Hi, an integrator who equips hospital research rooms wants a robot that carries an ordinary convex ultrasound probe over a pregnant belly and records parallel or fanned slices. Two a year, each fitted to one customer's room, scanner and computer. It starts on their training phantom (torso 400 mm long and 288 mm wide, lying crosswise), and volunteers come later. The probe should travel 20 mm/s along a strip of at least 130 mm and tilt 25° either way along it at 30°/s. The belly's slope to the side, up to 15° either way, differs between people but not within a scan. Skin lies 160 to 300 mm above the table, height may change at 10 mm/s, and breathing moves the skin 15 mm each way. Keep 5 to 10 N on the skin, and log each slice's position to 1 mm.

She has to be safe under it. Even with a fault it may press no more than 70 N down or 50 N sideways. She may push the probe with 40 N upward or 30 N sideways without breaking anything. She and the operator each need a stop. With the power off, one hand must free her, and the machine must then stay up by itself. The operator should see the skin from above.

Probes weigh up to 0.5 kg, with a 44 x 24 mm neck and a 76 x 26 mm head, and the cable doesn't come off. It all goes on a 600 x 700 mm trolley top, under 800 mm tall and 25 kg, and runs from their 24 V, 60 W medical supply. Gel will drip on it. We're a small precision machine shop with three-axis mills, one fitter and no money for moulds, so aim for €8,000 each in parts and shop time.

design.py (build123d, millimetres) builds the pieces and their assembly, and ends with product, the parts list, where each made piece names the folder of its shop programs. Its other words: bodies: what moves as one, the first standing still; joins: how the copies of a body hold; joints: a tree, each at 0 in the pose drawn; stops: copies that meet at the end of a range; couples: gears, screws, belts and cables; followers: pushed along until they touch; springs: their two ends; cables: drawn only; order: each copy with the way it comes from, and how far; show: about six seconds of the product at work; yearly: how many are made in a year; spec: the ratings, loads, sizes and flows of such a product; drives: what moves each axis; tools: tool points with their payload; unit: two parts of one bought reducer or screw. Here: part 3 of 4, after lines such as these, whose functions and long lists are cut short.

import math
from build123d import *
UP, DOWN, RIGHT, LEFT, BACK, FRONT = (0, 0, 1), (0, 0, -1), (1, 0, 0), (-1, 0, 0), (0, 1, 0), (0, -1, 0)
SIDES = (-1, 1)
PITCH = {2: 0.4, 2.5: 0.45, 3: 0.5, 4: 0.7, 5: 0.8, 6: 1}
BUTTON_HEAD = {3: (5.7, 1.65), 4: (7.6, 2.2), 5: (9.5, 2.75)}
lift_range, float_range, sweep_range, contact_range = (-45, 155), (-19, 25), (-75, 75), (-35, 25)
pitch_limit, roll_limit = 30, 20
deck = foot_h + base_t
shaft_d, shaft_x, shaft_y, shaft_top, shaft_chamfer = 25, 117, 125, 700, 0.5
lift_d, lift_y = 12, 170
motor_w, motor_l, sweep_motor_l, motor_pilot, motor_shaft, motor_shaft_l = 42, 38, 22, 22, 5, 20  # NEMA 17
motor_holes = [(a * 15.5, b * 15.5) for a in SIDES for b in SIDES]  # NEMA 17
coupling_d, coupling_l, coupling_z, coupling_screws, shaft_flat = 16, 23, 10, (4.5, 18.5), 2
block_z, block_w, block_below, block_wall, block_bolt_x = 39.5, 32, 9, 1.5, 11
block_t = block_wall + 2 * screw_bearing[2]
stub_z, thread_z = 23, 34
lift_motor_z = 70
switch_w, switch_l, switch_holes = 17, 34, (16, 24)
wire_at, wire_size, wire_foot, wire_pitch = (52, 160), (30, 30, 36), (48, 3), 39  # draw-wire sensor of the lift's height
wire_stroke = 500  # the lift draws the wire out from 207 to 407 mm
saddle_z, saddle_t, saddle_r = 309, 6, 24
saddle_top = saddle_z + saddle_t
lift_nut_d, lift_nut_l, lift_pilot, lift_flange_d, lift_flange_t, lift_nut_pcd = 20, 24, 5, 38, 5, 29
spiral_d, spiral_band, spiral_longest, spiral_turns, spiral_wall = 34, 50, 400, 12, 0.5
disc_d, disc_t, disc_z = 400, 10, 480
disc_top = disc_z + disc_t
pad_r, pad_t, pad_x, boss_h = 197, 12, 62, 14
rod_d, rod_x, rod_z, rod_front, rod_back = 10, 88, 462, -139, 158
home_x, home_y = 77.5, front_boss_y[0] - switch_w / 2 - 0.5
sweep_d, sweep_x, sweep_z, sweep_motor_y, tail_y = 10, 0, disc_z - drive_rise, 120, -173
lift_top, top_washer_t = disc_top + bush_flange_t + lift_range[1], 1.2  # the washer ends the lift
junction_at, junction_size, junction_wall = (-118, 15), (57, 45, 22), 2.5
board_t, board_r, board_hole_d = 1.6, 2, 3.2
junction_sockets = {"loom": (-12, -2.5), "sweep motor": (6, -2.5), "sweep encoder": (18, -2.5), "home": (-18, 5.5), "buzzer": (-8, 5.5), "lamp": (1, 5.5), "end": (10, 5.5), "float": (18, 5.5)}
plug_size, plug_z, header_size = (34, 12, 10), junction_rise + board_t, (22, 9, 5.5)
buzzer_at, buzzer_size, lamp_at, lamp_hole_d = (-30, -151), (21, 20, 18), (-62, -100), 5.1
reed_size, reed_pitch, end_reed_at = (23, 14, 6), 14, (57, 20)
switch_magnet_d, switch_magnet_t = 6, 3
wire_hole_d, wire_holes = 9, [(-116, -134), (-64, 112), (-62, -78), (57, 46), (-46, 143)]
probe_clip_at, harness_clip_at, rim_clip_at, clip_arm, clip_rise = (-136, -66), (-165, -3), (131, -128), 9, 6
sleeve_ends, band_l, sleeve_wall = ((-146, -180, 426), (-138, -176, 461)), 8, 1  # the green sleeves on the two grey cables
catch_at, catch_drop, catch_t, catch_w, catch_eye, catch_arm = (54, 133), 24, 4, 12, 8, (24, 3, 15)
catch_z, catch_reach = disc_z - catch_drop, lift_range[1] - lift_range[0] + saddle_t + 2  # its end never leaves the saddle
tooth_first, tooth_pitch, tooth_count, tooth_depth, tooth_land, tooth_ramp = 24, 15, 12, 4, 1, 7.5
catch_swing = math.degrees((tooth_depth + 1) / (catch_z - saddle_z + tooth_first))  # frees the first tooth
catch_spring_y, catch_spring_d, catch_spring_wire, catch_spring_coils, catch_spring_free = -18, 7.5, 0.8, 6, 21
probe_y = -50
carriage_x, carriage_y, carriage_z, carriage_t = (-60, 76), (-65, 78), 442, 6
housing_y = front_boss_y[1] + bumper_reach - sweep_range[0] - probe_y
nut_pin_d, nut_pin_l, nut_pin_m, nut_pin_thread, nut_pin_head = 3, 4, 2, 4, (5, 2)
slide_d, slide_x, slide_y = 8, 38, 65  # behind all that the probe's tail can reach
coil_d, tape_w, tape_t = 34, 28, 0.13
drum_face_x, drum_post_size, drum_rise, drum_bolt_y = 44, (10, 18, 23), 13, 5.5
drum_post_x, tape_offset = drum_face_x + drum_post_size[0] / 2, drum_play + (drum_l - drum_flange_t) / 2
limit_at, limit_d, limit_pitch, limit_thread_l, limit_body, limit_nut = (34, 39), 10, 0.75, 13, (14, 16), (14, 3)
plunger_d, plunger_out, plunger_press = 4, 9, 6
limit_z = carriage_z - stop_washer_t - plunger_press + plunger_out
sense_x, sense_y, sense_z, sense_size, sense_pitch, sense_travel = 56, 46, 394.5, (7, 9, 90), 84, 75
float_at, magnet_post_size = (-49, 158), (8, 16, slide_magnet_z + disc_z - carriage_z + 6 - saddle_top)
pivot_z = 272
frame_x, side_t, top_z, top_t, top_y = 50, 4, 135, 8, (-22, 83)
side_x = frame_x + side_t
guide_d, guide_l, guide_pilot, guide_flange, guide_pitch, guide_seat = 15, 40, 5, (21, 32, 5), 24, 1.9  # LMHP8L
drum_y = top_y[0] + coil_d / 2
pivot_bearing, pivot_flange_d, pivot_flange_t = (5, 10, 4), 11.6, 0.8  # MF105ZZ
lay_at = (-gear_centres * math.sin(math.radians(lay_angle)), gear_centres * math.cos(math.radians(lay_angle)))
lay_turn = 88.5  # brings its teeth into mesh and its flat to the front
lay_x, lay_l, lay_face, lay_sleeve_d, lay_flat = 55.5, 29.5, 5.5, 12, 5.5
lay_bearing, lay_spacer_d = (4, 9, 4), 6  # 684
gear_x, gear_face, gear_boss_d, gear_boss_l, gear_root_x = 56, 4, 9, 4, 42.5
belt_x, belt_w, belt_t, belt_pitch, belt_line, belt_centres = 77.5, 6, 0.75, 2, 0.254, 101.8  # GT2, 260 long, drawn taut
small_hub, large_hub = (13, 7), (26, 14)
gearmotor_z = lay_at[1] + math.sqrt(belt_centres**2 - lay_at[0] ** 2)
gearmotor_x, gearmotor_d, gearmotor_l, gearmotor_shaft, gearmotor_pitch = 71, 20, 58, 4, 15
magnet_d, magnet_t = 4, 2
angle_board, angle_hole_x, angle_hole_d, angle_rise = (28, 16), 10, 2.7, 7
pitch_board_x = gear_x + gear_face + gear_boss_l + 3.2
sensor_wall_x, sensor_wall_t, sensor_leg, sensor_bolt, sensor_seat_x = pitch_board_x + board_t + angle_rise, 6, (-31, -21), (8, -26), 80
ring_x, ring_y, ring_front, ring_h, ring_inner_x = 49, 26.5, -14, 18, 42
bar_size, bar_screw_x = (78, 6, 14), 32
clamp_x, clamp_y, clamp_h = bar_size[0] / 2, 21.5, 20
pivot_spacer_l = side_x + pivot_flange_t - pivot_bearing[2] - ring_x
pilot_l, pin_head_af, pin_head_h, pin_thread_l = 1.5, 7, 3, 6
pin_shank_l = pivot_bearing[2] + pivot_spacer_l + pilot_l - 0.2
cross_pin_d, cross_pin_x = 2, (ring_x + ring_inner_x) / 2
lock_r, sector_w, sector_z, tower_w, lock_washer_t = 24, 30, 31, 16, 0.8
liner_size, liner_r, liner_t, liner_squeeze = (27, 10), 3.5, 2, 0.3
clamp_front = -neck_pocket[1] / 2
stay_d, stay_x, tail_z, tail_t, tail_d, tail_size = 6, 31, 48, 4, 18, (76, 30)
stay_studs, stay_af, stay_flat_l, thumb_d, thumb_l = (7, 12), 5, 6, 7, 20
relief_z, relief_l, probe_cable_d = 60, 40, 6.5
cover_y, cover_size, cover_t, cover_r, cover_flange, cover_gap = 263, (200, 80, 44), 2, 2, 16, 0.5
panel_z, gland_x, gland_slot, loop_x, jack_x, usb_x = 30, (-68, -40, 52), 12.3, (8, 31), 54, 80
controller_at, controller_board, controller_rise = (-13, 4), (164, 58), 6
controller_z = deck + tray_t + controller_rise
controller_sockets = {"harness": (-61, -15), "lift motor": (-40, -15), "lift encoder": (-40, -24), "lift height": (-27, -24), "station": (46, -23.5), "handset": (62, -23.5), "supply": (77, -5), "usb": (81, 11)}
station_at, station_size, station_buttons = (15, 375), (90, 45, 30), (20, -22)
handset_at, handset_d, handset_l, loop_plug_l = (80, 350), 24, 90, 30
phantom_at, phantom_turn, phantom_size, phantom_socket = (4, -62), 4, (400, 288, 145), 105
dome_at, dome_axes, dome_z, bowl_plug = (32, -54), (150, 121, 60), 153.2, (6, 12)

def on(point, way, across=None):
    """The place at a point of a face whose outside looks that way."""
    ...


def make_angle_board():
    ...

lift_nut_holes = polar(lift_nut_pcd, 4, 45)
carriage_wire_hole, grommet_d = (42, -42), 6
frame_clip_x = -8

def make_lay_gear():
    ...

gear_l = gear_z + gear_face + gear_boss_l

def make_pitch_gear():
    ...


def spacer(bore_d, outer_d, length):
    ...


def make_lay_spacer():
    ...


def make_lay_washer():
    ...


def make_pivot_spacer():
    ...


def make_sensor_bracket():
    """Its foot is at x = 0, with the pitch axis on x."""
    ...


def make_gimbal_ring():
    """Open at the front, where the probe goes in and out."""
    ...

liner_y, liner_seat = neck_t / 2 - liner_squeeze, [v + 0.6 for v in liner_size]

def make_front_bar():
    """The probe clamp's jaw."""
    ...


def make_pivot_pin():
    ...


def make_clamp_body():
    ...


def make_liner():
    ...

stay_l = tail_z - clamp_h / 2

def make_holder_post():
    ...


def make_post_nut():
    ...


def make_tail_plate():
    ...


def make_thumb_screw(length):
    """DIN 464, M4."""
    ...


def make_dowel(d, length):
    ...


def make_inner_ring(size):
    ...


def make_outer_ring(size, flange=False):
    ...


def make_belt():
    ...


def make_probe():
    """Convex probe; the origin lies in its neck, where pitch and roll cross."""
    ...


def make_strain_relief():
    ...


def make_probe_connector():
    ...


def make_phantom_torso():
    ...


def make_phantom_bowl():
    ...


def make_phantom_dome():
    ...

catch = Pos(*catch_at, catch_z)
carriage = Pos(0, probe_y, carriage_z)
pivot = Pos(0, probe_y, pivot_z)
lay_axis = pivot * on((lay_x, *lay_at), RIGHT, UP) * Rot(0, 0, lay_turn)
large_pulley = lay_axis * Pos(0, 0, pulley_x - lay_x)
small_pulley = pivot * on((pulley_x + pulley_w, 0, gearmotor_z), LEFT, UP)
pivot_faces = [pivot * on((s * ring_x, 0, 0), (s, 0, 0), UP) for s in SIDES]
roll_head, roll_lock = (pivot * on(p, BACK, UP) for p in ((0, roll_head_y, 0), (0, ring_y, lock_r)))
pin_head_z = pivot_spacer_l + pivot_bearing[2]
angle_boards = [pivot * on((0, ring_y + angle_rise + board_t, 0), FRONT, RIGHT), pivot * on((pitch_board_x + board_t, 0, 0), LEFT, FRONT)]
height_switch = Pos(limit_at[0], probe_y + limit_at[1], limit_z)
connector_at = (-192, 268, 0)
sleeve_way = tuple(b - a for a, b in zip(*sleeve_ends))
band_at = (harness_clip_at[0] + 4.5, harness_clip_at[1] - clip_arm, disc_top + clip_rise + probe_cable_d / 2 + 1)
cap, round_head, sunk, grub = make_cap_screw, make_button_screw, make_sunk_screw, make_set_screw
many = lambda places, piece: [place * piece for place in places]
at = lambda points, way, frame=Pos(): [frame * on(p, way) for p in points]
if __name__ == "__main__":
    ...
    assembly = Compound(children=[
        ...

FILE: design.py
        *many([small_pulley * on((1.5 + 5, 0, -1 - small_hub[1] / 2), RIGHT), large_pulley * on((lay_flat + 5, 0, -1 - large_hub[1] / 2), RIGHT)], grub(3, 5)),  # Pulley screw
        pivot * Pos(belt_x, 0, 0) * make_belt(),  # Belt-1
        lay_axis * make_lay_gear(),  # Lay gear-1
        *many(lay_bearings := [lay_axis, lay_axis * Pos(0, 0, lay_l - lay_bearing[2])], make_outer_ring(lay_bearing)),  # Lay bearing outer
        *many(lay_bearings, make_inner_ring(lay_bearing)),  # Lay bearing inner
        lay_axis * Pos(0, 0, lay_bearing[2]) * make_lay_spacer(),  # Lay spacer-1
        lay_axis * Pos(0, 0, side_x - lay_x) * make_lay_washer(),  # Lay washer-1
        lay_axis * Pos(0, 0, lay_l) * cap(4, 35),  # Lay axle-1
        pivot * on((gear_root_x, 0, 0), RIGHT, UP) * make_pitch_gear(),  # Pitch gear-1
        pivot * Pos(cross_pin_x, 0, -ring_h / 2) * make_dowel(cross_pin_d, ring_h),  # Pitch gear pin-1
        pivot * Pos(side_x, 0, 0) * make_sensor_bracket(),  # Sensor bracket-1
        *many(at([(sensor_seat_x, s * sensor_bolt[0], sensor_bolt[1]) for s in SIDES], RIGHT, pivot), cap(3, 30)),  # Sensor bracket screw
        *many(angle_boards, make_angle_board()),  # Angle board
        *many([b * Pos(s * angle_hole_x, 0, -angle_rise) for b in angle_boards[1:] for s in SIDES] + [angle_boards[0] * Pos(s * angle_hole_x, 0, board_t) for s in SIDES], spacer(2.7, 5, angle_rise)),  # Angle spacer
        *many([angle_boards[1] * Pos(s * angle_hole_x, 0, board_t) for s in SIDES], cap(2.5, 14)),  # Pitch board screw
        *many([angle_boards[0] * on((s * angle_hole_x, 0, 0), DOWN) for s in SIDES], cap(2.5, 12)),  # Roll board screw
        *many([roll_head * Pos(0, 0, pin_head_h - magnet_t), pivot * on((gear_root_x + gear_l - magnet_t, 0, 0), RIGHT)], spacer(0, magnet_d, magnet_t)),  # Angle magnet
        carriage * Pos(drum_post_x, drum_y, carriage_t + drum_post_size[2] - switch_magnet_t) * spacer(0, switch_magnet_d, switch_magnet_t),  # Switch magnet-1
        pivot * make_gimbal_ring(),  # Gimbal ring-1
        *many([f * Pos(0, 0, pivot_spacer_l) for f in pivot_faces], make_outer_ring(pivot_bearing, flange=True)),  # Pivot bearing outer
        *many([f * Pos(0, 0, pivot_spacer_l) for f in pivot_faces], make_inner_ring(pivot_bearing)),  # Pivot bearing inner
        *many(pivot_faces, make_pivot_spacer()),  # Pivot spacer
        *many([pivot_faces[0] * Pos(0, 0, pin_head_z), roll_head], make_pivot_pin()),  # Pivot pin
        pivot * on((0, ring_y, 0), BACK) * spacer(5.3, 10, 0.5),  # Roll wave washer-1
        roll_lock * spacer(4.3, 9, lock_washer_t),  # Roll lock washer-1
        roll_lock * Pos(0, 0, lock_washer_t) * make_thumb_screw(12),  # Roll lock screw-1
        pivot * on((0, clamp_front, 0), FRONT, RIGHT) * make_front_bar(),  # Front bar-1
        *many(at([(s * bar_screw_x, clamp_front - bar_size[1], 0) for s in SIDES], FRONT, pivot), round_head(3, 12)),  # Front bar screw
        pivot * make_clamp_body(),  # Clamp body-1
        *many([pivot * on((0, s * liner_y, 0), (0, s, 0), RIGHT) for s in SIDES], make_liner()),  # Liner
        *many([pivot * Pos(s * stay_x, 0, clamp_h / 2) for s in SIDES], make_holder_post()),  # Holder post
        pivot * Pos(0, 0, tail_z) * make_tail_plate(),  # Tail plate-1
        *many([pivot * Pos(s * stay_x, 0, tail_z + tail_t) for s in SIDES], make_post_nut()),  # Post nut
        pivot * make_probe(),  # Probe-1
        pivot * Pos(0, 0, relief_z) * make_strain_relief(),  # Strain relief-1
        on(connector_at, UP, LEFT) * make_probe_connector(),  # Probe connector-1
        Pos(*phantom_at, deck) * Rot(0, 0, phantom_turn) * make_phantom_torso(),  # Phantom torso-1
        Pos(*dome_at, deck + phantom_socket) * Rot(0, 0, phantom_turn) * make_phantom_bowl(),  # Phantom bowl-1
        Pos(*dome_at, dome_z) * Rot(0, 0, phantom_turn) * make_phantom_dome(),  # Phantom dome-1
    ])


# ---------------------------------------------------------------- product

ALUMINIUM, ACETAL, STAINLESS, SHAFTING, BRASS = "aluminium 6061-T6", "acetal (POM)", "stainless steel 303", "hardened shaft steel", "brass C360"


def copies(name, first=1, last=None):
    return [f"{name}-{k}" for k in range(first, (last or first) + 1)]


def firsts(*names):
    return [f"{name}-1" for name in names]


def put(names, way=None, travel=30, **more):
    return {"put": names, **({"from": way, "travel": travel} if way else {}), **more}


def thread(m, start, end, male=False, pitch=None):
    return {"male": male, "d": m, "pitch": pitch or PITCH[m], "from": start, "to": end}


def made(material, finish, *names, **more):
    return {name: {"folder": name.lower().replace(" ", "_"), "material": material, "finish": finish, **more} for name in names}


def standard(code, *names, **more):
    bright = {"finish": "stainless steel"} if code.startswith("ISO") else {}
    return {name: {"bought": code, **bright, **more} for name in names}


def unit(name, code, finish, material, grams, **more):
    return {name: {"bought": code, "finish": finish, "material": material, "grams": grams, **more}}


def standoff(name, height):
    return unit(name, f"hexagon standoff M3x{height}, male and female", "brass", "brass", 1.5, threads=[thread(3, (0, 0, 0), (0, 0, -6), True), thread(3, (0, 0, height), (0, 0, height - 5))])


def joined(kind, these, those):
    return [[a, b, kind] for a, b in zip(these, those * len(these) if len(those) == 1 else those)]


STEPPER = "stepper motor NEMA 17, 24 V 1.2 A 0.3 N m, with encoder"
SWEEP_STEPPER = "short stepper motor NEMA 17, 24 V 0.4 A 0.08 N m, with encoder"
GEARMOTOR = "DC gear motor 20 mm, 24 V 0.3 A, 0.12 N m at 100 rpm"
LIFT_SET, SWEEP_SET = "lead screw Tr12x2 with machined end and flanged nut", "lead screw Tr10x8 (P2) with machined ends and flanged nut"
PROBE, PHANTOM = "convex ultrasound probe, 2 to 5 MHz", "fetal ultrasound training phantom"
CONSTANT_FORCE = f"long-life constant-force spring 2 N, {tape_t} x {tape_w}, 30 coil"
SLIDE_SENSOR = f"contactless magnetic linear position sensor, sealed, {sense_travel} mm, 5 V 15 mA, output 0.5 to 4.5 V"
PIVOT_BEARING = "flanged ball bearing MF105ZZ 5x10x4"
HEIGHT_SWITCH = "plunger limit switch M10x0.75, stroke 8, break contact with positive opening, 24 V 1 A"
STATION = "hand control station: latching emergency stop (two break contacts, positive opening) and reset button (changeover contact), 24 V 2 A"

pieces = {
    **made(ALUMINIUM, "aluminium", "Base plate", "Shaft holder", "Lift post", "Motor bracket", "Bearing block", "Bearing cap", "Saddle", "Guide collar", "Runner housing", "Nut block",
           "Drum post", "Top plate", "Left side plate", "Right side plate", "Pivot cap", "Tail plate"),
    **made(ALUMINIUM, "aluminium", "Guard foot", "Guard tube", "Catch block", "Magnet post"),
    **made(ALUMINIUM, "aluminium", "Gimbal ring", threads=[thread(4, (pilot_l - ring_x, 0, 0), (-ring_inner_x, 0, 0))]),
    **made(ALUMINIUM, "aluminium", "Clamp body", threads=[
        thread(4, (0, clamp_y - pilot_l, 0), (0, liner_y + liner_t, 0)), *(thread(4, (s * stay_x, 0, clamp_h / 2), (s * stay_x, 0, clamp_h / 2 - stay_studs[0] - 1)) for s in SIDES)]),
    **made(ALUMINIUM, "#5a1622 anodised aluminium", "Carriage plate", threads=[thread(limit_d, (*limit_at, 0), (*limit_at, carriage_t), pitch=limit_pitch)]),
    **made(ALUMINIUM, "#5a1622 anodised aluminium", "Tail block"),
    **made(ALUMINIUM, "#1c1c20 anodised aluminium", "Slide sensor bar", "Gearmotor mount", "Front bar"),
    **made("aluminium 5052-H32", "aluminium", "Control tray", "Control cover"),
    **made(SHAFTING, "chrome", "Guide shaft", "Sweep rod", "Slide rod"),
    **made("acrylic", "clear", "Disc"),
    **made(ACETAL, "white plastic", "Left front block", "Right front block", "Left rear block", "Right rear block", "Sensor bracket"),
    **made(ACETAL, "grey plastic", "Guide sleeve", "Screw bush", "Spring drum"),
    **made(ACETAL, "black plastic", "Spring cup"),
    **made("stainless steel 304", "stainless steel", "Platform spring", "Catch", "Catch spring"),
    **made(BRASS, "nickel", "Lay gear", "Pitch gear"),
    **made(BRASS, "brass", "Lay spacer", "Lay washer", "Pivot spacer"),
    **made(STAINLESS, "stainless steel", "Pivot pin", threads=[thread(4, (0, 0, -pin_shank_l), (0, 0, -pin_shank_l - pin_thread_l), True)]),
    **made(STAINLESS, "stainless steel", "Holder post", threads=[thread(4, (0, 0, 0), (0, 0, -stay_studs[0]), True), thread(4, (0, 0, stay_l), (0, 0, stay_l + stay_studs[1]), True)]),
    **made(STAINLESS, "stainless steel", "Post nut", threads=[thread(4, (0, 0, 0), (0, 0, stay_studs[1] - tail_t + 1.5))]),

    **made("PETG", "#1d3f7a plastic", "Junction housing"),
    **made("silicone", "white rubber", "Liner"),
    **made("rubber NBR", "black rubber", "Stop washer", "Bumper ring"),
    **made("FR4", "green", "Controller board", "Junction board", "Angle board"),
    **standard("FOOT 20x3", "Foot"),
    **standard("ISO4762 M6x30", "Shaft clamp screw"),
    **standard("ISO4762 M5x25", "Bushing screw"),
    **standard("ISO4762 M4x35", "Lay axle"),
    **standard("ISO4762 M4x12", "Housing screw"),
    **standard("ISO4762 M4x10", "Lift nut screw"),
    **standard("ISO4762 M3x30", "Sensor bracket screw"),
    **standard("ISO4762 M3x25", "Home switch screw"),
    **standard("ISO10642 M3x30", "Junction screw"),
    **standard("ISO4762 M3x16", "Guard screw", "Float sensor screw"),
    **standard("ISO4762 M3x12", "Collar screw", "Magnet post screw"),
    **standard("ISO4762 M3x10", "Mount screw", "Wire sensor screw"),
    **standard("ISO4762 M3x8", "Stepper screw", "Slide bushing screw", "Pivot cap screw"),
    **standard("ISO4762 M3x4", "Pitch stop screw"),
    **standard("ISO4762 M2.5x14", "Pitch board screw"),
    **standard("ISO4762 M2.5x12", "Roll board screw"),
    **standard("ISO4762 M2.5x6", "Gearmotor screw"),
    **standard("ISO4762 M2x12", "Slide sensor screw"),
    **standard("ISO7380 M4x20", "Block screw"),
    **standard("ISO7380 M4x18", "Mounting screw"),
    **standard("ISO7380 M4x10", "Cover screw", "Rod end screw"),
    **standard("ISO7380 M3x12", "Reed screw", "Front bar screw"),
    **standard("ISO7380 M3x10", "Frame screw"),
    **standard("ISO7380 M3x8", "Bearing cap screw", "Clip screw"),
    **standard("ISO7380 M3x6", "Board screw", "Tape screw", "Harness clip screw", "Wire screw"),
    **standard("ISO10642 M6x20", "Base screw"),
    **standard("ISO10642 M4x16", "Sweep rod screw"),
    **standard("ISO7380 M5x10", "Top stop screw"),
    **standard("ISO10642 M4x12", "Slide rod screw"),
    **standard("ISO10642 M3x12", "Carriage screw"),
    **standard("ISO4026 M5x5", "Set collar screw"),
    **standard("ISO4026 M3x5", "Coupling screw", "Pulley screw"),
    **standard("ISO4035 M6x0.75", "Lock nut"),
    **standard("ISO4035 M8x1", "Supply socket nut", "Handset socket nut"),
    **standard("ISO4035 M12x1.5", "Gland nut"),
    **standard("ISO7089 M4", "Post washer", "Roll lock washer"),
    **standard("ISO7089 M3", "Mount washer", "Float sensor washer"),
    **standard("ISO2338 3x16", "Dowel"),
    **standard("ISO2338 3x10", "Frame dowel", "Housing dowel"),
    **standard("ISO2338 5x14", "Catch pin"),
    **standard("NYLON M4", "Disc washer"),
    **standard("DIN137 M5", "Roll wave washer"),
    **standard("BEARING 696", "Screw bearing outer", "Screw bearing inner"),
    **standard("BEARING 684", "Lay bearing outer", "Lay bearing inner"),
    **standard("MAGNET 6x3", "Switch magnet", "Slide magnet"),
    **standard("GLAND M12", "Gland"),
    **standard("JACK 5.5x2.1", "Supply socket"),
    **standard("LED 5", "Lamp", finish="red plastic"),
    **unit("Angle magnet", "diametric magnet 4x2", "nickel", "steel", 0.2),
    **unit("Stepper", STEPPER, "#9a9a9e paint", "steel", 310, threads=[thread(3, (x, y, 0), (x, y, -4.5)) for x, y in motor_holes]),
    **unit("Stepper shaft", STEPPER, "steel", "steel", 6),
    **unit("Sweep stepper", SWEEP_STEPPER, "#9a9a9e paint", "steel", 165, threads=[thread(3, (x, y, 0), (x, y, -4.5)) for x, y in motor_holes]),
    **unit("Sweep stepper shaft", SWEEP_STEPPER, "steel", "steel", 6),
    **unit("Coupling", "beam coupling 16x23, bores 5", "aluminium", "aluminium", 10, threads=[thread(3, (coupling_d / 2, 0, z), (motor_shaft / 2, 0, z)) for z in coupling_screws]),
    **unit("Top stop washer", "washer ISO 7093 5.3x15x1.2", "steel", "steel", 1.4),
    **unit("Home flag", "hexagon standoff M4x15, male and female, steel", "steel", "steel", 5, threads=[thread(4, (0, 0, 0), (0, 0, -6), True)]),
    **unit("Probe connector", "scanner connector of the probe", "dark grey plastic", "ABS", 90),
    **unit("Thrust washer", "washer ISO 7092 6.4x11x1.6", "steel", "steel", 0.8),
    **unit("Lift screw", LIFT_SET, "#85878f steel", "steel", 420, threads=[thread(5, (0, 0, lift_top - lift_motor_z), (0, 0, lift_top - lift_motor_z - 12)), thread(6, (0, 0, thread_z), (0, 0, block_z + block_wall), True, 0.75)]),
    **unit("Lift nut", LIFT_SET, "bronze", "bronze", 75, threads=[thread(4, (x, y, 0), (x, y, -lift_flange_t)) for x, y in lift_nut_holes]),
    **unit("Screw cover", f"telescopic spiral spring cover {lift_nut_d}-{spiral_longest}-{spiral_band} for a lead screw", "stainless steel", "stainless steel", 90),
    **unit("Sweep screw", SWEEP_SET, "stainless steel", "stainless steel", 125, threads=[thread(6, (0, 0, thread_z), (0, 0, block_z + block_wall), True, 0.75)]),
    **unit("Sweep nut", SWEEP_SET, "black plastic", "acetal", 4),
    **unit("Sweep nut screw", f"precision shoulder screw {nut_pin_d}x{nut_pin_l} M{nut_pin_m}", "stainless steel", "stainless steel", 0.6, threads=[thread(nut_pin_m, (0, 0, 0), (0, 0, -nut_pin_thread), True)]),
    **unit("Home switch", "inductive proximity switch, 17 mm square, 24 V NPN", "#0d4f73 plastic", "ABS", 25),
    **standoff("Board standoff", controller_rise),
    **standoff("Clip standoff", clip_rise),
    **unit("Handset socket", "circular panel socket M8, 8 poles, screw-locking, open when empty", "nickel", "brass", 5, threads=[thread(8, (0, 0, 0), (0, 0, -8), True, 1), thread(6, (0, 0, 2), (0, 0, -5.5), pitch=0.5)]),
    **unit("Handset plug", "circular plug M8, 8 poles, screw-locking, moulded on a 2 m lead", "black plastic", "TPU", 8, threads=[thread(6, (0, 0, 0), (0, 0, -6), True, 0.5)]),
    **unit("Handset", "patient's hand stop switch, two break contacts with positive opening, 24 V 1 A", "light grey plastic", "ABS", 40),
    **unit("Wire sensor", f"draw-wire sensor, {wire_stroke} mm, 1 kohm potentiometer", "black plastic", "PBT", 45),
    **unit("Height switch", HEIGHT_SWITCH, "nickel", "brass", 16, threads=[thread(limit_d, (0, 0, 0), (0, 0, limit_thread_l), True, limit_pitch)]),
    **unit("Height plunger", HEIGHT_SWITCH, "stainless steel", "stainless steel", 1.7),
    **unit("Height switch nut", "panel nut M10x0.75", "nickel", "brass", 2, threads=[thread(limit_d, (0, 0, 0), (0, 0, limit_nut[1]), pitch=limit_pitch)]),
    **unit("Roll lock screw", "knurled thumb screw DIN 464 M4x12", "stainless steel", "stainless steel", 9, threads=[thread(4, (0, 0, 0), (0, 0, -12), True)]),
    **unit("Pitch gear pin", "spring pin ISO 8752 2x18", "stainless steel", "spring steel", 0.3),
    **unit("USB socket", "isolated USB panel socket, M16", "black plastic", "PA6", 10, threads=[thread(16, (0, 0, 0), (0, 0, -8), True, 1)]),
    **unit("Stop station", STATION, "yellow plastic", "ABS", 70),
    **unit("Stop button", STATION, "red plastic", "PA6", 12),
    **unit("Reset button", STATION, "blue plastic", "PA6", 5),
    **unit("Panel nut", "panel nut M16x1", "nickel", "brass", 4, threads=[thread(16, (0, 0, 0), (0, 0, 4), pitch=1)]),
    **unit("Platform bushing", "flanged linear ball bushing LMK25LUU", "steel", "steel", 560),
    **unit("Set collar", "set collar DIN 705 A10", "steel", "steel", 18, threads=[thread(5, (10, 0, 5), (rod_d / 2, 0, 5))]),
    **unit("Junction spacer", "nylon spacer 3.2x6x3", "white plastic", "PA6", 0.1),
    **unit("Harness connector", "right-angle header PHD, 20 poles, with its hooded plug", "white plastic", "PA6", 5),
    **unit("Buzzer", "buzzer 5 V 20 mA, self-adhesive", "black plastic", "ABS", 8),
    **unit("Reed switch", "reed switch, flat pack, make contact, 0.25 A", "#b8b4b4 plastic", "ABS", 3),
    **unit("Lead clip", "P-clip 6.5 mm", "light grey plastic", "PA6", 1),
    **unit("Cable sleeve", "wrap-round cable marker sleeve 6.5x36", "#6fd486 plastic", "PVC", 1),
    **unit("Harness sleeve", "wrap-round cable marker sleeve 6.5x8", "#6fd486 plastic", "PVC", 0.2),
    **unit("Loom clip", "P-clip 4 mm", "black plastic", "PA6", 0.6),
    **unit("Grommet", "rubber cable grommet for a 6 mm hole, bore 3.2", "black rubber", "rubber", 0.2),
    **unit("Sweep bushing", "linear ball bushing LM10LUU", "steel", "steel", 60),
    **unit("Circlip", "circlip DIN 471 19x1.2", "blackened steel", "spring steel", 1.2, flexible=True),
    **unit("Drum pin", "shoulder screw ISO 7379 6x25 M5", "stainless steel", "stainless steel", 9, threads=[thread(5, (0, 0, 0), (0, 0, -9.5), True)]),
    **unit("Spring coil", CONSTANT_FORCE, "stainless steel", "stainless steel", 11),
    **unit("Spring tape", CONSTANT_FORCE, "stainless steel", "stainless steel", 1.5, flexible=True),
    **unit("Rod end washer", "penny washer 4.3x15x1.2", "steel", "steel", 1.5),
    **unit("Slide sensor", SLIDE_SENSOR, "black plastic", "PBT", 14, threads=[thread(2, (sense_size[0], 0, s * sense_pitch / 2), (sense_size[0] - 5, 0, s * sense_pitch / 2)) for s in SIDES]),
    **unit("Slide bushing", "flanged linear ball bushing with pilot, LMHP8LUU", "steel", "steel", 45),
    **unit("Gearmotor", GEARMOTOR, "black paint", "steel", 62, threads=[thread(2.5, (0, s * gearmotor_pitch / 2, 0), (0, s * gearmotor_pitch / 2, -5)) for s in SIDES]),
    **unit("Gearmotor shaft", GEARMOTOR, "steel", "steel", 2.7),
    **unit("Motor pulley", "timing pulley GT2, 16 teeth, bore 4", "aluminium", "aluminium", 4, threads=[thread(3, (small_hub[0] / 2, 0, -1 - small_hub[1] / 2), (gearmotor_shaft / 2, 0, -1 - small_hub[1] / 2))]),
    **unit("Lay pulley", "timing pulley GT2, 40 teeth, bore 12", "aluminium", "aluminium", 25, threads=[thread(3, (large_hub[0] / 2, 0, -1 - large_hub[1] / 2), (lay_sleeve_d / 2, 0, -1 - large_hub[1] / 2))]),
    **unit("Belt", "timing belt 260-2GT-6", "black rubber", "rubber", 2),
    **unit("Angle spacer", "nylon spacer 2.7x5x7", "white plastic", "PA6", 0.1),
    **unit("Pivot bearing outer", PIVOT_BEARING, "steel", "steel", 0.9),
    **unit("Pivot bearing inner", PIVOT_BEARING, "steel", "steel", 0.4),
    **unit("Probe", PROBE, "#d2d4e2 plastic", "ABS", 230),
    **unit("Strain relief", PROBE, "#8f9098 rubber", "rubber", 8),
    **unit("Phantom torso", PHANTOM, "#ecd0ac plastic", "polyurethane", 3000, prop=True),
    **unit("Phantom bowl", PHANTOM, "#eea060 plastic", "polyurethane", 1500, prop=True),
    **unit("Phantom dome", PHANTOM, "#9c5c22 plastic", "polyurethane", 3000, prop=True),
}


def screw_shaft(k, *names):
    """What turns with the lead screw of drive k."""
    return [*firsts(*names), *(f"{n}-{k}" for n in ("Coupling", "Thrust washer", "Lock nut")), *copies("Coupling screw", 2 * k - 1, 2 * k), *copies("Screw bearing inner", 2 * k - 1, 2 * k)]


bodies = {
    "base": firsts("Base plate"),
    "lift screw": screw_shaft(1, "Lift screw", "Stepper shaft", "Top stop washer", "Top stop screw"),
    "saddle": [*firsts("Saddle", "Lift nut", "Wire screw", "Magnet post"), "Slide magnet-2", *copies("Magnet post screw", 1, 2), *copies("Lift nut screw", 1, 4), *copies("Guide collar", 1, 2), *copies("Collar screw", 1, 6), *copies("Guide sleeve", 1, 2), *copies("Platform spring", 1, 2)],
    "platform": [
        *firsts("Disc", "Left front block", "Right front block", "Left rear block", "Right rear block", "Screw bush", "Junction housing", "Junction board", "Harness connector", "Buzzer", "Lamp",
                "Reed switch", "Clip standoff", "Harness clip screw", "Loom clip", "Sweep stepper", "Tail block", "Bearing cap", "Home switch", "Catch block", "Catch pin", "Catch spring",
                "Cable sleeve", "Harness sleeve"), "Circlip-5", "Loom clip-3", "Clip screw-4",
        *(c for n in ("Spring cup", "Platform bushing", "Sweep rod", "Sweep rod screw", "Set collar", "Set collar screw", "Reed screw", "Lead clip", "Clip screw", "Bearing cap screw", "Home switch screw") for c in copies(n, 1, 2)),
        *copies("Bushing screw", 1, 8), *copies("Mounting screw", 5, 12), *copies("Block screw", 1, 6), *copies("Disc washer", 1, 14), *copies("Bumper ring", 1, 4), *copies("Junction spacer", 1, 4), *copies("Junction screw", 1, 4),
        "Motor bracket-2", *copies("Stepper screw", 5, 8), "Bearing block-2", *copies("Screw bearing outer", 3, 5), *copies("Dowel", 3, 14),
        "Slide sensor bar-2", "Slide sensor-2", *copies("Slide sensor screw", 3, 4), *copies("Float sensor washer", 1, 2), *copies("Float sensor screw", 1, 2)],
    "catch": firsts("Catch"),
    "sweep screw": [*screw_shaft(2, "Sweep screw", "Sweep stepper shaft"), "Screw bearing inner-5"],
    "carriage": [  # the drums and their coils turn on the pins as the tapes run out
        *firsts("Carriage plate", "Nut block", "Sweep nut", "Slide sensor bar", "Slide sensor", "Switch magnet", "Home flag", "Grommet", "Height switch", "Height switch nut"),
        *(c for n in ("Runner housing", "Sweep bushing", "Sweep nut screw", "Drum post", "Spring drum", "Drum pin", "Spring coil", "Slide rod", "Slide rod screw", "Rod end washer", "Rod end screw", "Slide sensor screw") for c in copies(n, 1, 2)),
        *copies("Housing screw", 1, 4), *copies("Housing dowel", 1, 4), *copies("Circlip", 1, 4), *copies("Carriage screw", 1, 8), *copies("Stop washer", 1, 4)],
    "plunger": firsts("Height plunger"),
    "frame": [
        *firsts("Top plate", "Left side plate", "Right side plate", "Pivot cap", "Gearmotor mount", "Gearmotor", "Belt", "Lay spacer", "Lay washer", "Lay axle", "Sensor bracket", "Slide magnet"),
        *(c for n in ("Slide bushing", "Pivot cap screw", "Pitch stop screw", "Mount washer", "Mount screw", "Gearmotor screw", "Lay bearing inner", "Sensor bracket screw", "Pitch board screw", "Spring tape", "Tape screw",
                      "Pivot bearing outer", "Angle spacer") for c in copies(n, 1, 2)),
        *copies("Slide bushing screw", 1, 4), *copies("Frame screw", 1, 6), *copies("Frame dowel", 1, 4), "Angle board-2", "Loom clip-2", "Clip screw-3"],
    "gearmotor shaft": firsts("Gearmotor shaft", "Motor pulley", "Pulley screw"),
    "lay gear": [*firsts("Lay gear", "Lay pulley"), "Pulley screw-2", *copies("Lay bearing outer", 1, 2)],
    "gimbal": [
        *firsts("Gimbal ring", "Pitch gear", "Pitch gear pin", "Angle board", "Pivot pin", "Roll wave washer"), "Angle magnet-2", *copies("Angle spacer", 3, 4),
        *(c for n in ("Pivot bearing inner", "Pivot spacer", "Roll board screw") for c in copies(n, 1, 2))],
    "holder": [
        *firsts("Clamp body", "Front bar", "Tail plate", "Probe", "Strain relief", "Angle magnet", "Roll lock screw", "Roll lock washer"), "Pivot pin-2",
        *(c for n in ("Liner", "Front bar screw", "Holder post", "Post nut") for c in copies(n, 1, 2))],
}

dowelled = ["Motor bracket-1", "Bearing block-1", *(f"{side} {end} block-1" for end in ("front", "rear") for side in ("Left", "Left", "Right", "Right")), "Motor bracket-2", "Bearing block-2", "Tail block-1", "Catch block-1"]

# Thread locker goes on the lock nuts, the set screws, the pivot pins, the lay axle, the shoulder screws and the screws in the rods' ends; it isn't listed as a join
joins = [
    *joined("glue", copies("Foot", 1, 4), ["Base plate-1"]),
    *joined("clamp", copies("Guide shaft", 1, 2), copies("Shaft holder", 1, 2)),
    *joined("press", copies("Dowel", 1, 14), dowelled),
    *joined("press", copies("Housing dowel", 1, 4), ["Carriage plate-1"]),
    ["Catch pin-1", "Catch block-1", "press"],
    *joined("press", copies("Frame dowel", 1, 4), ["Top plate-1"]),
    *joined("press", copies("Guide sleeve", 1, 2), copies("Guide collar", 1, 2)),
    *joined("press", copies("Spring cup", 1, 2), copies("Platform bushing", 1, 2)),
    *joined("press", copies("Bumper ring", 1, 4), ["Sweep rod-1", "Sweep rod-1", "Sweep rod-2", "Sweep rod-2"]),
    *joined("press", copies("Stop washer", 1, 4), copies("Slide rod", 1, 2) * 2),
    *joined("press", firsts("Gimbal ring", "Pitch gear"), ["Pitch gear pin-1"]),
    *joined("glue", copies("Lay bearing outer", 1, 2), ["Lay gear-1"]),  # all bearings, rods and tubes that are glued: retaining compound
    *joined("glue", copies("Pivot bearing outer", 1, 2), ["Left side plate-1", "Right side plate-1"]),
    *joined("glue", copies("Slide rod", 1, 2), ["Carriage plate-1"]),
    *joined("glue", firsts("Buzzer", "Lamp"), ["Disc-1"]),
    *joined("glue", copies("Angle magnet", 1, 2) + firsts("Switch magnet", "Slide magnet"), ["Pivot pin-2", "Pitch gear-1", "Drum post-2", "Right side plate-1"]),
    ["Guard tube-1", "Guard foot-1", "glue"],
    ["Slide magnet-2", "Magnet post-1", "glue"],
    ["Grommet-1", "Carriage plate-1", "press"],
    ["Screw bearing inner-5", "Sweep screw-1", "glue"],
    ["Harness connector-1", "Junction board-1", "solder"],
    ["Phantom torso-1", "Base plate-1", "rests"],
]

probe_point = lambda x, y, z: (x, probe_y + y, pivot_z + z)
catch_point = lambda z: (catch_at[0], catch_at[1] + catch_spring_y, catch_z + z)
off_skin = {"lift": 60}
beside_dome = {"contact": contact_range[1], "sweep": sweep_range[0], "pitch": -pitch_limit}  # the lift's lowest part is for a smaller abdomen than the phantom's

joints = [
    {"name": "lift", "type": "slide", "on": "base", "moves": "saddle", "at": (0, shaft_y, saddle_top), "axis": UP, "range": lift_range, "after": beside_dome},
    {"name": "lift screw", "type": "hinge", "on": "base", "moves": "lift screw", "at": (0, lift_y, lift_motor_z + block_z + block_t / 2), "axis": UP},
    # The platform only rests on its springs: the lift can't pull it down on the patient, and with the power off a hand can raise it onto the catch
    {"name": "float", "type": "slide", "on": "saddle", "moves": "platform", "at": (0, shaft_y, disc_z), "axis": UP, "range": float_range, "lifts_off": True,
     "holds_by": ["Catch-1", "Saddle-1"], "after": off_skin},
    {"name": "catch", "type": "hinge", "on": "platform", "moves": "catch", "at": tuple(catch.position), "axis": LEFT, "range": (0, catch_swing)},
    {"name": "sweep", "type": "slide", "on": "platform", "moves": "carriage", "at": (0, probe_y + housing_y, rod_z), "axis": BACK, "range": sweep_range},
    {"name": "sweep screw", "type": "hinge", "on": "platform", "moves": "sweep screw", "at": (sweep_x, sweep_motor_y - block_z - block_t / 2, sweep_z), "axis": BACK},
    {"name": "contact", "type": "slide", "on": "carriage", "moves": "frame", "at": probe_point(0, slide_y, top_z - guide_l / 2), "axis": UP, "range": contact_range, "holds_by": "load", "after": off_skin},
    {"name": "plunger", "type": "slide", "on": "carriage", "moves": "plunger", "at": tuple(height_switch.position), "axis": UP, "range": (0, plunger_out - 1)},
    {"name": "pitch", "type": "hinge", "on": "frame", "moves": "gimbal", "at": probe_point(0, 0, 0), "axis": RIGHT, "range": (-pitch_limit, pitch_limit)},
    {"name": "lay gear", "type": "hinge", "on": "frame", "moves": "lay gear", "at": probe_point(lay_x + lay_l / 2, *lay_at), "axis": RIGHT},
    {"name": "gearmotor shaft", "type": "hinge", "on": "frame", "moves": "gearmotor shaft", "at": probe_point(gearmotor_x, 0, gearmotor_z), "axis": RIGHT},
    {"name": "roll", "type": "hinge", "on": "gimbal", "moves": "holder", "at": probe_point(0, clamp_y, 0), "axis": BACK, "range": (-roll_limit, roll_limit),
     "holds_by": ["Roll lock washer-1", "Gimbal ring-1"], "after": off_skin},
]


def drive_steps(k, name, ahead, motor, cap_steps):
    """Motor and thrust block of drive k, whose screw points ahead."""
    one = lambda n: [f"{n}-{k}"]
    two = lambda n: copies(n, 2 * k - 1, 2 * k)
    return [
        {"group": f"{name} motor", "steps": [
            put(one("Motor bracket")), put(firsts(motor, f"{motor} shaft"), tuple(-v for v in ahead)), put(copies("Stepper screw", 4 * k - 3, 4 * k), ahead),
            put(one("Coupling"), ahead), put([f"Coupling screw-{2 * k - 1}"], RIGHT, 10)]},
        {"group": f"{name} thrust", "steps": [
            put(one("Bearing block")), *(put([outer, inner], ahead, 15) for outer, inner in zip(two("Screw bearing outer"), two("Screw bearing inner"))), *cap_steps]},
    ]


def pivot_steps(k, way, shaft):
    return [put([f"Pivot spacer-{k}"], way, 15), put([f"Pivot bearing outer-{k}", f"Pivot bearing inner-{k}"], way, 15), put([shaft], way, 25)]


def under_disc(blocks, screws, washers):
    """Blocks that lie against the disc are dowelled, then screwed."""
    return [put([f"Dowel-{k}" for k, block in enumerate(dowelled, 1) if block in blocks], UP, 20), put(copies("Disc washer", *washers), UP, 10), put(screws, UP, 25)]


front_blocks, rear_blocks = (firsts(f"Left {end} block", f"Right {end} block") for end in ("front", "rear"))

order = [
    put(["Base plate-1"]), put(copies("Foot", 1, 4), DOWN, 10), put(copies("Shaft holder", 1, 2) + ["Lift post-1"], UP), put(copies("Base screw", 1, 10), DOWN),
    *drive_steps(1, "lift", UP, "Stepper", [
        put(["Guard foot-1"], UP, 10), put(copies("Guard screw", 1, 2), UP, 20), put(["Guard tube-1"], UP, 15), put(["Screw cover-1"], UP, 130),
        put(firsts("Lift screw", "Lift nut"), UP, 220), put(["Thrust washer-1"], DOWN, 25), put(["Lock nut-1"], DOWN, 25)]),
    put(["@lift motor"], FRONT, 50), put(["Dowel-1"], BACK, 20), put(copies("Post washer", 1, 2), BACK, 10), put(copies("Mounting screw", 1, 2), BACK),
    put(["@lift thrust"], UP, 40), put(["Dowel-2"], BACK, 20), put(copies("Post washer", 3, 4), BACK, 10), put(copies("Mounting screw", 3, 4), BACK), put(["Coupling screw-2"], RIGHT, 10),
    put(["Wire sensor-1"], UP), put(copies("Wire sensor screw", 1, 2), UP, 15),
    put(copies("Guide shaft", 1, 2), UP, 50), put(copies("Shaft clamp screw", 1, 2), RIGHT, 35),
    {"group": "tray", "steps": [
        put(["Control tray-1"]), put(firsts("Supply socket", "USB socket") + copies("Handset socket", 1, 2), BACK, 20), put(firsts("Supply socket nut", "Panel nut") + copies("Handset socket nut", 1, 2), FRONT, 16)]},
    put(["@tray"], UP, 50), put(copies("Board standoff", 1, 6), UP, 15), put(["Controller board-1"], path=[(0, 0, 2), (0, -10, 0), (0, 0, 40)]), put(copies("Board screw", 1, 6), UP, 15),
    put(copies("Gland", 1, 3), UP, 20), put(copies("Gland nut", 1, 3), BACK, 10), put(["Control cover-1"], UP, 50), put(copies("Cover screw", 1, 4), UP, 15),
    {"group": "saddle", "steps": [
        put(["Saddle-1"]), put(copies("Guide collar", 1, 2), UP), put(copies("Guide sleeve", 1, 2), UP, 40), put(copies("Collar screw", 1, 6) + ["Wire screw-1"], DOWN, 20),
        put(["Magnet post-1"], UP), put(copies("Magnet post screw", 1, 2), DOWN, 20), put(["Slide magnet-2"], RIGHT, 10)]},
    put(["@saddle"], UP, 420), put(copies("Lift nut screw", 1, 4), UP, 15), put(copies("Platform spring", 1, 2), UP, 380),
    {"group": "catch", "steps": [put(["Catch block-1"]), put(["Catch spring-1"], DOWN, 25), put(["Catch-1"], DOWN, 25), put(["Catch pin-1"], RIGHT, 25)]},
    put(["@catch"], path=[(0, -tooth_depth - 1, 0), (0, 0, catch_reach + 10)]),  # it waits in the saddle's slot, and is screwed up to the disc once the platform is on
    {"group": "holder", "steps": [
        put(["Clamp body-1"]), put(["Liner-2"], FRONT), put(copies("Holder post", 1, 2), UP, 15), put(["Tail plate-1"], UP, 20), put(copies("Post nut", 1, 2), UP, 15)]},
    {"group": "gimbal", "steps": [
        put(["Gimbal ring-1"]), put(["@holder"], FRONT, 40), put(firsts("Roll wave washer", "Roll lock washer"), BACK, 10), put(["Pivot pin-2", "Roll lock screw-1"], BACK, 20), put(["Angle magnet-1"], BACK, 10),
        put(copies("Angle spacer", 3, 4), BACK, 15), put(["Angle board-1"], BACK, 15), put(copies("Roll board screw", 1, 2), BACK, 20)]},
    {"group": "lay", "steps": [
        put(["Lay gear-1"]), put(firsts("Lay bearing outer", "Lay bearing inner"), LEFT, 10), put(["Lay spacer-1"], RIGHT, 35), put(["Lay bearing outer-2", "Lay bearing inner-2"], RIGHT, 10),
        put(["Lay pulley-1"], RIGHT), put(["Pulley screw-2"], (0, -math.sin(math.radians(lay_turn)), math.cos(math.radians(lay_turn))), 15)]},
    {"group": "gearmotor", "steps": [
        put(["Gearmotor mount-1"]), put(firsts("Gearmotor", "Gearmotor shaft"), LEFT, 45), put(copies("Gearmotor screw", 1, 2), RIGHT, 15), put(["Motor pulley-1"], RIGHT, 20), put(["Pulley screw-1"], UP, 15)]},
    {"group": "sensor", "steps": [put(["Sensor bracket-1"]), put(copies("Angle spacer", 1, 2), LEFT), put(["Angle board-2"], LEFT), put(copies("Pitch board screw", 1, 2), LEFT)]},
    {"group": "top", "steps": [
        put(["Top plate-1"]), put(copies("Frame dowel", 1, 2), LEFT, 10), put(copies("Frame dowel", 3, 4), RIGHT, 10), put(copies("Slide bushing", 1, 2), DOWN), put(copies("Slide bushing screw", 1, 4), DOWN, 50)]},
    {"group": "left side", "steps": [put(["Left side plate-1"]), put(copies("Pitch stop screw", 1, 2), RIGHT, 10)]},
    {"group": "frame", "steps": [
        put(["@gimbal"]), put(["Right side plate-1"], RIGHT), *pivot_steps(2, RIGHT, "Pitch gear-1"), put(["Pitch gear pin-1"], UP, 20), put(["Angle magnet-2", "Slide magnet-1"], RIGHT, 10),
        put(["@top"], LEFT, 15), put(copies("Frame screw", 4, 6), RIGHT, 15), put(["@left side"], LEFT), put(copies("Frame screw", 1, 3), LEFT, 15),
        *pivot_steps(1, LEFT, "Pivot pin-1"), put(["Pivot cap-1"], LEFT, 15), put(copies("Pivot cap screw", 1, 2), LEFT, 15),
        put(["Lay washer-1"], RIGHT, 15), put(["@lay"], RIGHT, 40), put(["Lay axle-1"], RIGHT, 40), put(["@gearmotor"], RIGHT, 80), put(["Belt-1"], in_place="wound"),  # an endless belt, laid over the flanges while the mount is loose
        put(copies("Mount washer", 1, 2), RIGHT, 45), put(copies("Mount screw", 1, 2), RIGHT, 45),
        put(["@sensor"], DOWN, 45), put(copies("Sensor bracket screw", 1, 2), RIGHT, 40), put(["Loom clip-2"], FRONT, 15), put(["Clip screw-3"], FRONT, 15)]},
    {"group": "height sensor", "steps": [put(["Slide sensor bar-1"]), put(["Slide sensor-1"], LEFT, 15), put(copies("Slide sensor screw", 1, 2), RIGHT, 20)]},
    *({"group": f"drum {k}", "steps": [put([f"Spring drum-{k}"]), put([f"Spring coil-{k}"], (s, 0, 0), 35), put([f"Drum post-{k}"], (s, 0, 0), 10), put([f"Drum pin-{k}"], (-s, 0, 0), 45)]}
      for k, s in enumerate(SIDES, 1)),
    {"group": "carriage", "steps": [
        put(["Carriage plate-1"]), put(copies("Housing dowel", 1, 4), UP, 10), put(["Nut block-1"], UP), put(["@drum 1"], UP), put(["@drum 2"], UP), put(copies("Carriage screw", 1, 6), DOWN, 20), put(firsts("Switch magnet", "Home flag", "Grommet"), UP, 20),
        {"group": "height switch", "steps": [put(firsts("Height switch", "Height plunger")), put(["Height switch nut-1"], DOWN, 20)]}, put(["@height switch"], UP, 20),
        put(copies("Slide rod", 1, 2), DOWN, 20), put(copies("Slide rod screw", 1, 2), UP, 20), put(copies("Stop washer", 1, 2), DOWN, 125),
        put(["@frame"], DOWN, 100), put(copies("Stop washer", 3, 4), DOWN, 10), put(copies("Rod end washer", 1, 2), DOWN, 10), put(copies("Rod end screw", 1, 2), DOWN, 15),
        put(["@height sensor"], RIGHT, 40), put(copies("Carriage screw", 7, 8), UP, 20),
        put(copies("Spring tape", 1, 2), in_place="threaded"), put(copies("Tape screw", 1, 2), FRONT, 15),
        put(copies("Runner housing", 1, 2), UP), put(copies("Housing screw", 1, 4), UP, 25), put(copies("Sweep bushing", 1, 2), BACK, 60),
        put(["Circlip-1", "Circlip-3"], FRONT, 15), put(["Circlip-2", "Circlip-4"], BACK, 15),
        put(firsts("Sweep screw", "Sweep nut"), BACK, 180), put(copies("Sweep nut screw", 1, 2), BACK, 15), put(["Screw bearing outer-5", "Screw bearing inner-5"], FRONT, 15)]},
    *drive_steps(2, "sweep", FRONT, "Sweep stepper", [put(["Bearing cap-1"], FRONT, 10), put(copies("Bearing cap screw", 1, 2), FRONT, 15)]),
    {"group": "platform", "steps": [  # the disc lies on its back, and each block is dowelled and screwed before the next part comes
        put(["Disc-1"]), put(front_blocks + firsts("Tail block", "Lamp", "Reed switch"), DOWN), put(copies("Reed screw", 1, 2), DOWN, 20),
        *under_disc(["Left front block-1"], copies("Block screw", 1, 2), (1, 2)), *under_disc(["Right front block-1"], copies("Block screw", 4, 5), (4, 5)), *under_disc(["Tail block-1"], copies("Mounting screw", 9, 10), (11, 12)),
        put(copies("Sweep rod", 1, 2), BACK, 15), put(copies("Sweep rod screw", 1, 2), FRONT, 25), put(["Bumper ring-1", "Bumper ring-3"], BACK, 295),
        put(["@carriage"], BACK, 360), put(["Bumper ring-2", "Bumper ring-4"], BACK, 100), put(copies("Set collar", 1, 2), BACK, 100),
        put(["Set collar screw-1"], LEFT, 10), put(["Set collar screw-2"], RIGHT, 10),
        put(["@sweep thrust"], BACK, 35), *under_disc(["Bearing block-2"], copies("Mounting screw", 7, 8), (9, 10)), put(["Thrust washer-2"], BACK, 25), put(["Lock nut-2"], BACK, 25),
        put(["@sweep motor"], BACK, 30), *under_disc(["Motor bracket-2"], copies("Mounting screw", 5, 6), (7, 8)), put(["Coupling screw-4"], RIGHT, 10),
        put(rear_blocks, BACK, 80), *under_disc(["Left rear block-1"], ["Block screw-3"], (3,)), *under_disc(["Right rear block-1"], ["Block screw-6"], (6,)),
        put(copies("Platform bushing", 1, 2), UP, 115), put(copies("Bushing screw", 1, 8), UP, 35), put(copies("Spring cup", 1, 2), DOWN, 15),
        put(["Screw bush-1"], UP, 20), put(["Circlip-5"], DOWN, 10),
        {"group": "float sensor", "steps": [put(["Slide sensor bar-2"]), put(["Slide sensor-2"], LEFT, 15), put(copies("Slide sensor screw", 3, 4), RIGHT, 20)]},
        put(["@float sensor"], DOWN), put(copies("Float sensor washer", 1, 2), UP, 10), put(copies("Float sensor screw", 1, 2), UP, 25),
        put(["Home switch-1", "Loom clip-1", "Loom clip-3"], DOWN, 20), put(copies("Home switch screw", 1, 2) + ["Clip screw-2", "Clip screw-4"], DOWN, 30),
        put(firsts("Buzzer", "Lead clip", "Clip standoff") + copies("Junction spacer", 1, 4), UP, 20), put(["Lead clip-2"], UP, 10), put(["Harness clip screw-1", "Clip screw-1"], UP, 15),
        {"group": "junction", "steps": [put(["Junction board-1"]), put(["Harness connector-1"], UP, 10)]},
        put(["@junction"], UP, 20), put(["Junction housing-1"], UP), put(copies("Junction screw", 1, 4), UP, 35)]},
    put(["@platform"], UP, 340), *under_disc(["Catch block-1"], copies("Mounting screw", 11, 12), (13, 14)), put(["Top stop washer-1"], UP, 10), put(["Top stop screw-1"], UP, 15),
    # The probe goes in last, and comes out the same way when the front bar's two screws are undone
    put(firsts("Probe", "Strain relief"), FRONT, 80), {"group": "jaw", "steps": [put(["Front bar-1"]), put(["Liner-1"], BACK, 10)]}, put(["@jaw"], FRONT), put(copies("Front bar screw", 1, 2), FRONT, 15),
    put(["Cable sleeve-1"], FRONT), put(["Harness sleeve-1"], UP, 15),
    put(firsts("Probe connector", "Handset"), UP), put(firsts("Stop station", "Stop button", "Reset button"), UP), put(copies("Handset plug", 1, 2), BACK, 15),
    put(firsts("Phantom torso", "Phantom bowl", "Phantom dome"), FRONT, 300),
]


def cable(d, finish, *legs):
    """Each leg is a body, followed by its points, each with the way that the cable runs there."""
    return {"d": d, "finish": finish, "through": [[body, point, way] for body, *stops in legs for point, way in stops]}


def pair(*stops):
    """A red and a black wire side by side on the platform."""
    return [cable(1.4, colour, ("platform", *(((x + s, y + s, z), way) for (x, y, z), way in stops))) for colour, s in ((RED, -1.2), (BLACK, 1.2))]


def on_controller(x, y, rise=9):
    return (controller_at[0] + x, cover_y + controller_at[1] + y, controller_z + board_t + rise)


def from_junction(socket, y, z):
    """From a socket of the junction board out through the housing's open end."""
    x0, y0 = junction_sockets[socket]
    return [((junction_at[0] + x0, junction_at[1] + y0, disc_top + 13), RIGHT), ((junction_at[0] + junction_size[0] / 2 + 2, junction_at[1] + y, disc_top + z), RIGHT)]


def through_disc(k, dx=0, dy=0):
    return ((wire_holes[k][0] + dx, wire_holes[k][1] + dy, disc_z + disc_t / 2), DOWN)


def through_gland(k):
    return [((gland_x[k], cover_y - cover_size[1] / 2 + y, deck + panel_z), FRONT) for y in (9, -23)]


GREY, BLACK, RED = "#9696a0 rubber", "black rubber", "#c03848 rubber"
box_back, box_z = cover_y + cover_size[1] / 2, deck + panel_z
frame_clip = probe_point(frame_clip_x, top_y[0] - 3, top_z + top_t / 2 - clip_arm)
rim_clip = (rim_clip_at[0] + clip_arm, rim_clip_at[1], disc_z - 3)
wire_socket = (wire_at[0], wire_at[1] + wire_size[1] / 2 + 4, deck + 15)
loop_ends = [((x, box_back + 2 + loop_plug_l, box_z), BACK) for x in loop_x]

# Rails. 24 V 2.5 A: outside medical supply, by the supply socket and a 2.5 A fuse. 24 V switched: through a contact of each of three relays and an inrush resistor, for the three motor drivers.
#   A 26 V suppressor diode across the switched rail takes what the motors give when a hand moves them with the drives off.
#   24 V 0.25 A: behind a fuse of its own, for the stop circuit and the home switch; the harness carries no other unswitched 24 V.
#   5 V 0.5 A: step-down module on the controller board, for the microcontroller, encoders, sensors, buzzer and lamp.
# Stop circuit, in two channels, each through its own contact in the station and in the handset: one feeds the coil of force-guided relay K1, the other returns the coil of K2 to ground. Either relay cuts all drives.
#   A short between the channels blows the fuse. A short within one leaves the other working, and then bars the reset. The height switch and the harness lie ahead of both channels, so no short there bridges a button.
#   Each relay holds itself in: after any stop, however short, a pulled plug or a power cut, the drives stay off whatever the microcontroller does.
#   The station's reset button empties a capacitor into start relay K3, which pulls both in and keeps the drives off until it has dropped. The capacitor charges only while both have dropped and the button is up.
#   The microcontroller reads K1, K2 and the height switch, which it checks against the slide sensor. After an over-press the platform is raised by hand onto its catch, which closes that switch, and the reset is pressed.
# Lift stepper (1.2 A) and encoder: driver A2 and the microcontroller, by the lift lead. Draw-wire sensor: an analogue input, by its own lead; it gives the height at power-up, so the lift never homes.
# Sweep stepper (0.4 A) and encoder: driver A3 and the microcontroller, by harness, junction board and sweep lead. Buzzer, lamp: by their leads from the junction board.
# Sweep home switch and end reed switch (make contact): one input, by their leads from the junction board. The sweep homes with the lift raised.
# Gear motor: bridge U1, which limits it to 0.32 A, by harness, junction board and loom. Angle boards and slide sensor: analogue inputs, by branches of the loom. The platform's float sensor: another analogue input, by harness and its own lead from the junction board.
# Each analogue input has a pull-down resistor, so that a broken lead reads 0 V and is known.
# Each lead fits only its own socket of the junction board: loom JST PH 10, sweep motor PH 4, sweep encoder ZH 4, home switch PH 3, buzzer PH 2, lamp EH 2, end switch ZH 2, float sensor ZH 3
# The probe's cable runs unbroken to the scanner's connector. It and the harness lie in a loop behind the phantom, which the lift takes up
# Leads are drawn through glands, grommet and disc before their crimped contacts go into the plugs. The two stop leads are drawn short
cables = [
    cable(probe_cable_d, GREY,
          ("holder", (probe_point(0, 0, relief_z + relief_l), UP)),
          ("frame", ((-16, -76, 392), (-0.6, -0.8, -0.1)), ((-50, -112, 369), (-0.6, -0.35, -0.75))),
          ("carriage", ((-82, -128, 315), (-0.5, -0.2, -0.85)), ((-122, -140, 288), (-1, -0.3, 0))),
          ("platform", ((-157, -158, 340), (-0.1, -0.2, 1)), *((end, sleeve_way) for end in sleeve_ends), ((-130, -162, 492), (0.15, 0.75, 0.65)),
           *(((probe_clip_at[0] + clip_arm, probe_clip_at[1] + y, disc_top + probe_cable_d / 2 + 1), BACK) for y in (-12, 6)),
           ((-160, -26, 503), (-1, 0.35, 0.1)), ((-204, -10, 497), (-0.85, 0.3, -0.45)), ((-244, 28, 385), (0, 0.3, -1))),
          ("base", ((-216, 108, 160), (0, 0.3, -0.95)), ((-224, 142, 42), (-0.15, 0.45, -0.9)), ((-232, 200, 4), BACK), ((-234, 280, 4), BACK), ((-213, 304, 6), RIGHT), ((*connector_at[:2], 10), FRONT))),
    cable(probe_cable_d, GREY,
          ("base", (on_controller(*controller_sockets["harness"], 16), (-0.2, -1, 0)), *through_gland(0), ((-96, 178, 34), (-1, 0, -0.3)), ((-121, 212, 18), BACK), ((-141, 256, 17), LEFT), ((-161, 214, 18), FRONT),
           ((-176, 162, 50), (-0.35, -0.55, 0.75)), ((-198, 124, 150), (-0.15, -0.3, 0.95))),
          ("platform", ((-235, 45, 370), (0, -0.25, 1)), ((-220, 8, 486), (0.4, -0.25, 0.85)), ((-194, -8, 506), (1, -0.35, -0.05)),
           *(((x, *band_at[1:]), RIGHT) for x in (harness_clip_at[0] - 5, band_at[0] + band_l, junction_at[0] - plug_size[0] / 2)))),
    cable(4, BLACK, ("base", (on_controller(*controller_sockets["lift motor"], 16), FRONT), *through_gland(1), ((-43, 184, 38), (-0.1, -1, 0)), ((-27, lift_y, lift_motor_z - motor_l + 4), RIGHT))),
    cable(2.4, BLACK, ("base", (on_controller(*controller_sockets["lift encoder"]), UP), through_gland(1)[0])),
    cable(3, BLACK, ("base", (on_controller(*controller_sockets["lift height"]), (0.6, -0.2, 0.8)), ((-10, 238, 46), RIGHT), ((36, 244, 46), RIGHT), *through_gland(2), (wire_socket, (0, -1, -0.3)))),
    cable(0.6, "stainless steel", ("base", ((*wire_at, deck + wire_size[2] + 6), UP)), ("saddle", ((*wire_at, saddle_z - BUTTON_HEAD[3][1]), UP))),  # the sensor's wire; its eye lies under the screw
    *(cable(1.8, colour, ("base", ((jack_x + dx, box_back - 13, box_z), FRONT), ((58, 273 + 2 * dx, 44), (0.5, -0.85, 0)), (on_controller(controller_sockets["supply"][0], controller_sockets["supply"][1] + dx), DOWN))) for colour, dx in ((RED, -1.25), (BLACK, 1.25))),
    *(cable(3, RED, ("base", ((x, box_back - 13, box_z), FRONT), ((x + 8, 262, 50), (0.5, -0.85, 0)), (on_controller(*controller_sockets[socket]), DOWN))) for x, socket in zip(loop_x, ("station", "handset"))),
    cable(4, BLACK, ("base", loop_ends[1], ((50, 350, 38), (0.9, 0.1, -0.4)), ((*handset_at, handset_d / 2), (1, 0, -0.3)))),
    cable(4, BLACK, ("base", loop_ends[0], ((-14, 350, 40), (-1, 0, -0.2)), ((-58, 358, 22), (-0.3, 0.9, -0.3)), ((station_at[0] - station_size[0] / 2, station_at[1], station_size[2] / 2), RIGHT))),
    cable(2.4, BLACK, ("base", ((usb_x, box_back - 9, box_z), FRONT), ((85, 283, 34), (-0.1, -0.7, -0.7)), (on_controller(*controller_sockets["usb"], 5), LEFT))),
    cable(3, BLACK, ("platform", *from_junction("sweep motor", 3, 13), ((-40, 45, 497), (0.7, 0.7, 0)), ((7, 104, 500), (0.1, 1, 0.3)), ((-10, 126, 516), LEFT), ((-52, 116, 505), (-1, -0.3, -0.3)), through_disc(1),
                     ((-58, 126, 463), (0.5, 0.8, -0.35)), ((sweep_x - motor_w / 2 - 6, sweep_motor_y + sweep_motor_l - 4, sweep_z), RIGHT))),
    cable(2.4, BLACK, ("platform", *from_junction("sweep encoder", 3, 13))),
    cable(4, BLACK,
          ("platform", *from_junction("loom", -6, 13), ((-74, -22, 496), (-0.1, -1, -0.1)), ((-112, -114, 502), (-0.3, -1, 0)), through_disc(0), ((-117, -143, 464), (0, -1, -0.4)),
           ((-home_x - switch_holes[0], home_y - clip_arm, disc_z - pad_t - 3), RIGHT), ((-76, -154, 444), (0, 0.7, -0.7))),
          ("carriage", ((-86, -95, 428), BACK), ((-76, -56, 416), (1, 0, -0.3))),
          ("frame", ((-64, -88, 406), (0.3, -1, -0.2)), ((-42, -92, 402), (0.7, 0.7, 0)), (frame_clip, RIGHT), (probe_point(gearmotor_x - gearmotor_l - 3, -2, gearmotor_z), (0.6, 0.8, 0)))),
    cable(2.4, BLACK, ("frame", (frame_clip, RIGHT), (probe_point(30, -36, 126), RIGHT), (probe_point(64, -34, 100), (0.2, 0, -1)), (probe_point(68, -36, 25), DOWN),
                       (probe_point(pitch_board_x + 3.5, -22, -12), (0, 0.9, -0.3)), (probe_point(pitch_board_x + 3.5, 0, -angle_board[1] / 2), UP))),

    cable(2.4, BLACK, ("frame", (frame_clip, RIGHT), (probe_point(3, -5, 131), BACK), (probe_point(6, 62, 126), (0.1, 0.8, -0.6)), (probe_point(12, 74, 45), (0, -0.1, -1))),
          ("gimbal", (probe_point(2, 52, -16), (-0.1, -1, -0.3)), (probe_point(0, ring_y + angle_rise + 3.5, -angle_board[1] / 2), UP))),
    cable(2.4, BLACK, ("frame", (frame_clip, RIGHT), (probe_point(30, -39, 128), RIGHT), (probe_point(62, -28, 98), (0.2, 0.7, -0.7))),
          ("carriage", (probe_point(60, 24, 50), (0, 1, -0.2)), ((sense_x + 3.5, probe_y + sense_y, sense_z - sense_size[2] / 2 - 4), UP))),
    cable(2.4, BLACK, ("frame", (frame_clip, RIGHT), (probe_point(10, -50, 116), (0.5, -0.3, -0.8)), (probe_point(38, -50, 112), (0.6, 0.3, 0.75))),
          ("carriage", ((carriage_wire_hole[0], probe_y + carriage_wire_hole[1], carriage_z + carriage_t / 2), UP), ((52, probe_y - 27, 462), (0.7, 0.7, 0.1)), ((61, probe_y, 466), BACK), ((56, probe_y + 32, 466), (-0.6, 0.8, 0)),
           ((limit_at[0] + limit_body[0] / 2, probe_y + limit_at[1], limit_z + limit_thread_l + 10), LEFT))),
    cable(2.4, BLACK, ("platform", *from_junction("home", -2, 9), ((-46, -30, 493), (0.3, -1, 0)), ((-12, -128, 508), (0.3, -1, 0)), ((-6, -203, 492), (0, -0.6, -0.8)), ((-14, -205, 464), (-0.6, 0.1, -0.8)),
                       ((-34, -192, 460), (-0.3, 0.7, 0.6)), ((-18, -184, 477), RIGHT), ((44, -186, 477), (1, 0, -0.1)), ((70, -180, 464), RIGHT), ((104, -176, 464), (1, 0.2, 0)), ((134, -154, 468), (0.5, 0.8, 0.35)), (rim_clip, BACK),
                       ((146, -114, 466), (0.4, 0, -0.9)), ((144, -146, 452), (-0.4, -0.9, 0)), ((home_x + switch_l + 4, home_y, disc_z - pad_t - switch_w / 2), LEFT))),
    *pair(*from_junction("buzzer", 6, 9), ((-35, 22, 500), (1, 0, 0.3)), ((4, -20, 525), (0, -1, 0.15)), ((-12, -90, 529), (-0.3, -1, -0.1)),
          ((buzzer_at[0] + 4, buzzer_at[1] + 2.5, disc_top + buzzer_size[2] + 4), (-0.2, -0.6, -0.8))),
    *pair(*from_junction("lamp", 1, 6.5), ((-62, -20, 491.5), FRONT), ((-62, -68, 496), FRONT), through_disc(2), ((*lamp_at, disc_z - 5), (0, -1, 0.2))),
    cable(2.4, BLACK, ("platform", *from_junction("float", 8, 13), ((-76, 50, 494), BACK), ((-76, 112, 494), BACK), ((-60, 140, 498), (1, 0.3, 0)), through_disc(4), ((-45.5, 143, 385), DOWN), ((-45.5, 150.5, 375), BACK),
                       ((float_at[0] + 3.5, float_at[1], sense_z + disc_z - carriage_z - sense_size[2] / 2 - 4), UP))),
    cable(2.4, BLACK, ("platform", *from_junction("end", 8.5, 6.5), ((-20, 46, 492), RIGHT), ((46, 52, 497), (1, -0.3, 0)), through_disc(3), ((end_reed_at[0], end_reed_at[1] + reed_size[1] / 2, disc_z - 3), FRONT))),
]

product = {
    "name": "Fetal ultrasound scanning robot",
    "yearly": 2,
    "pieces": pieces,
    "bodies": bodies,
    "joins": joins,
    "joints": joints,
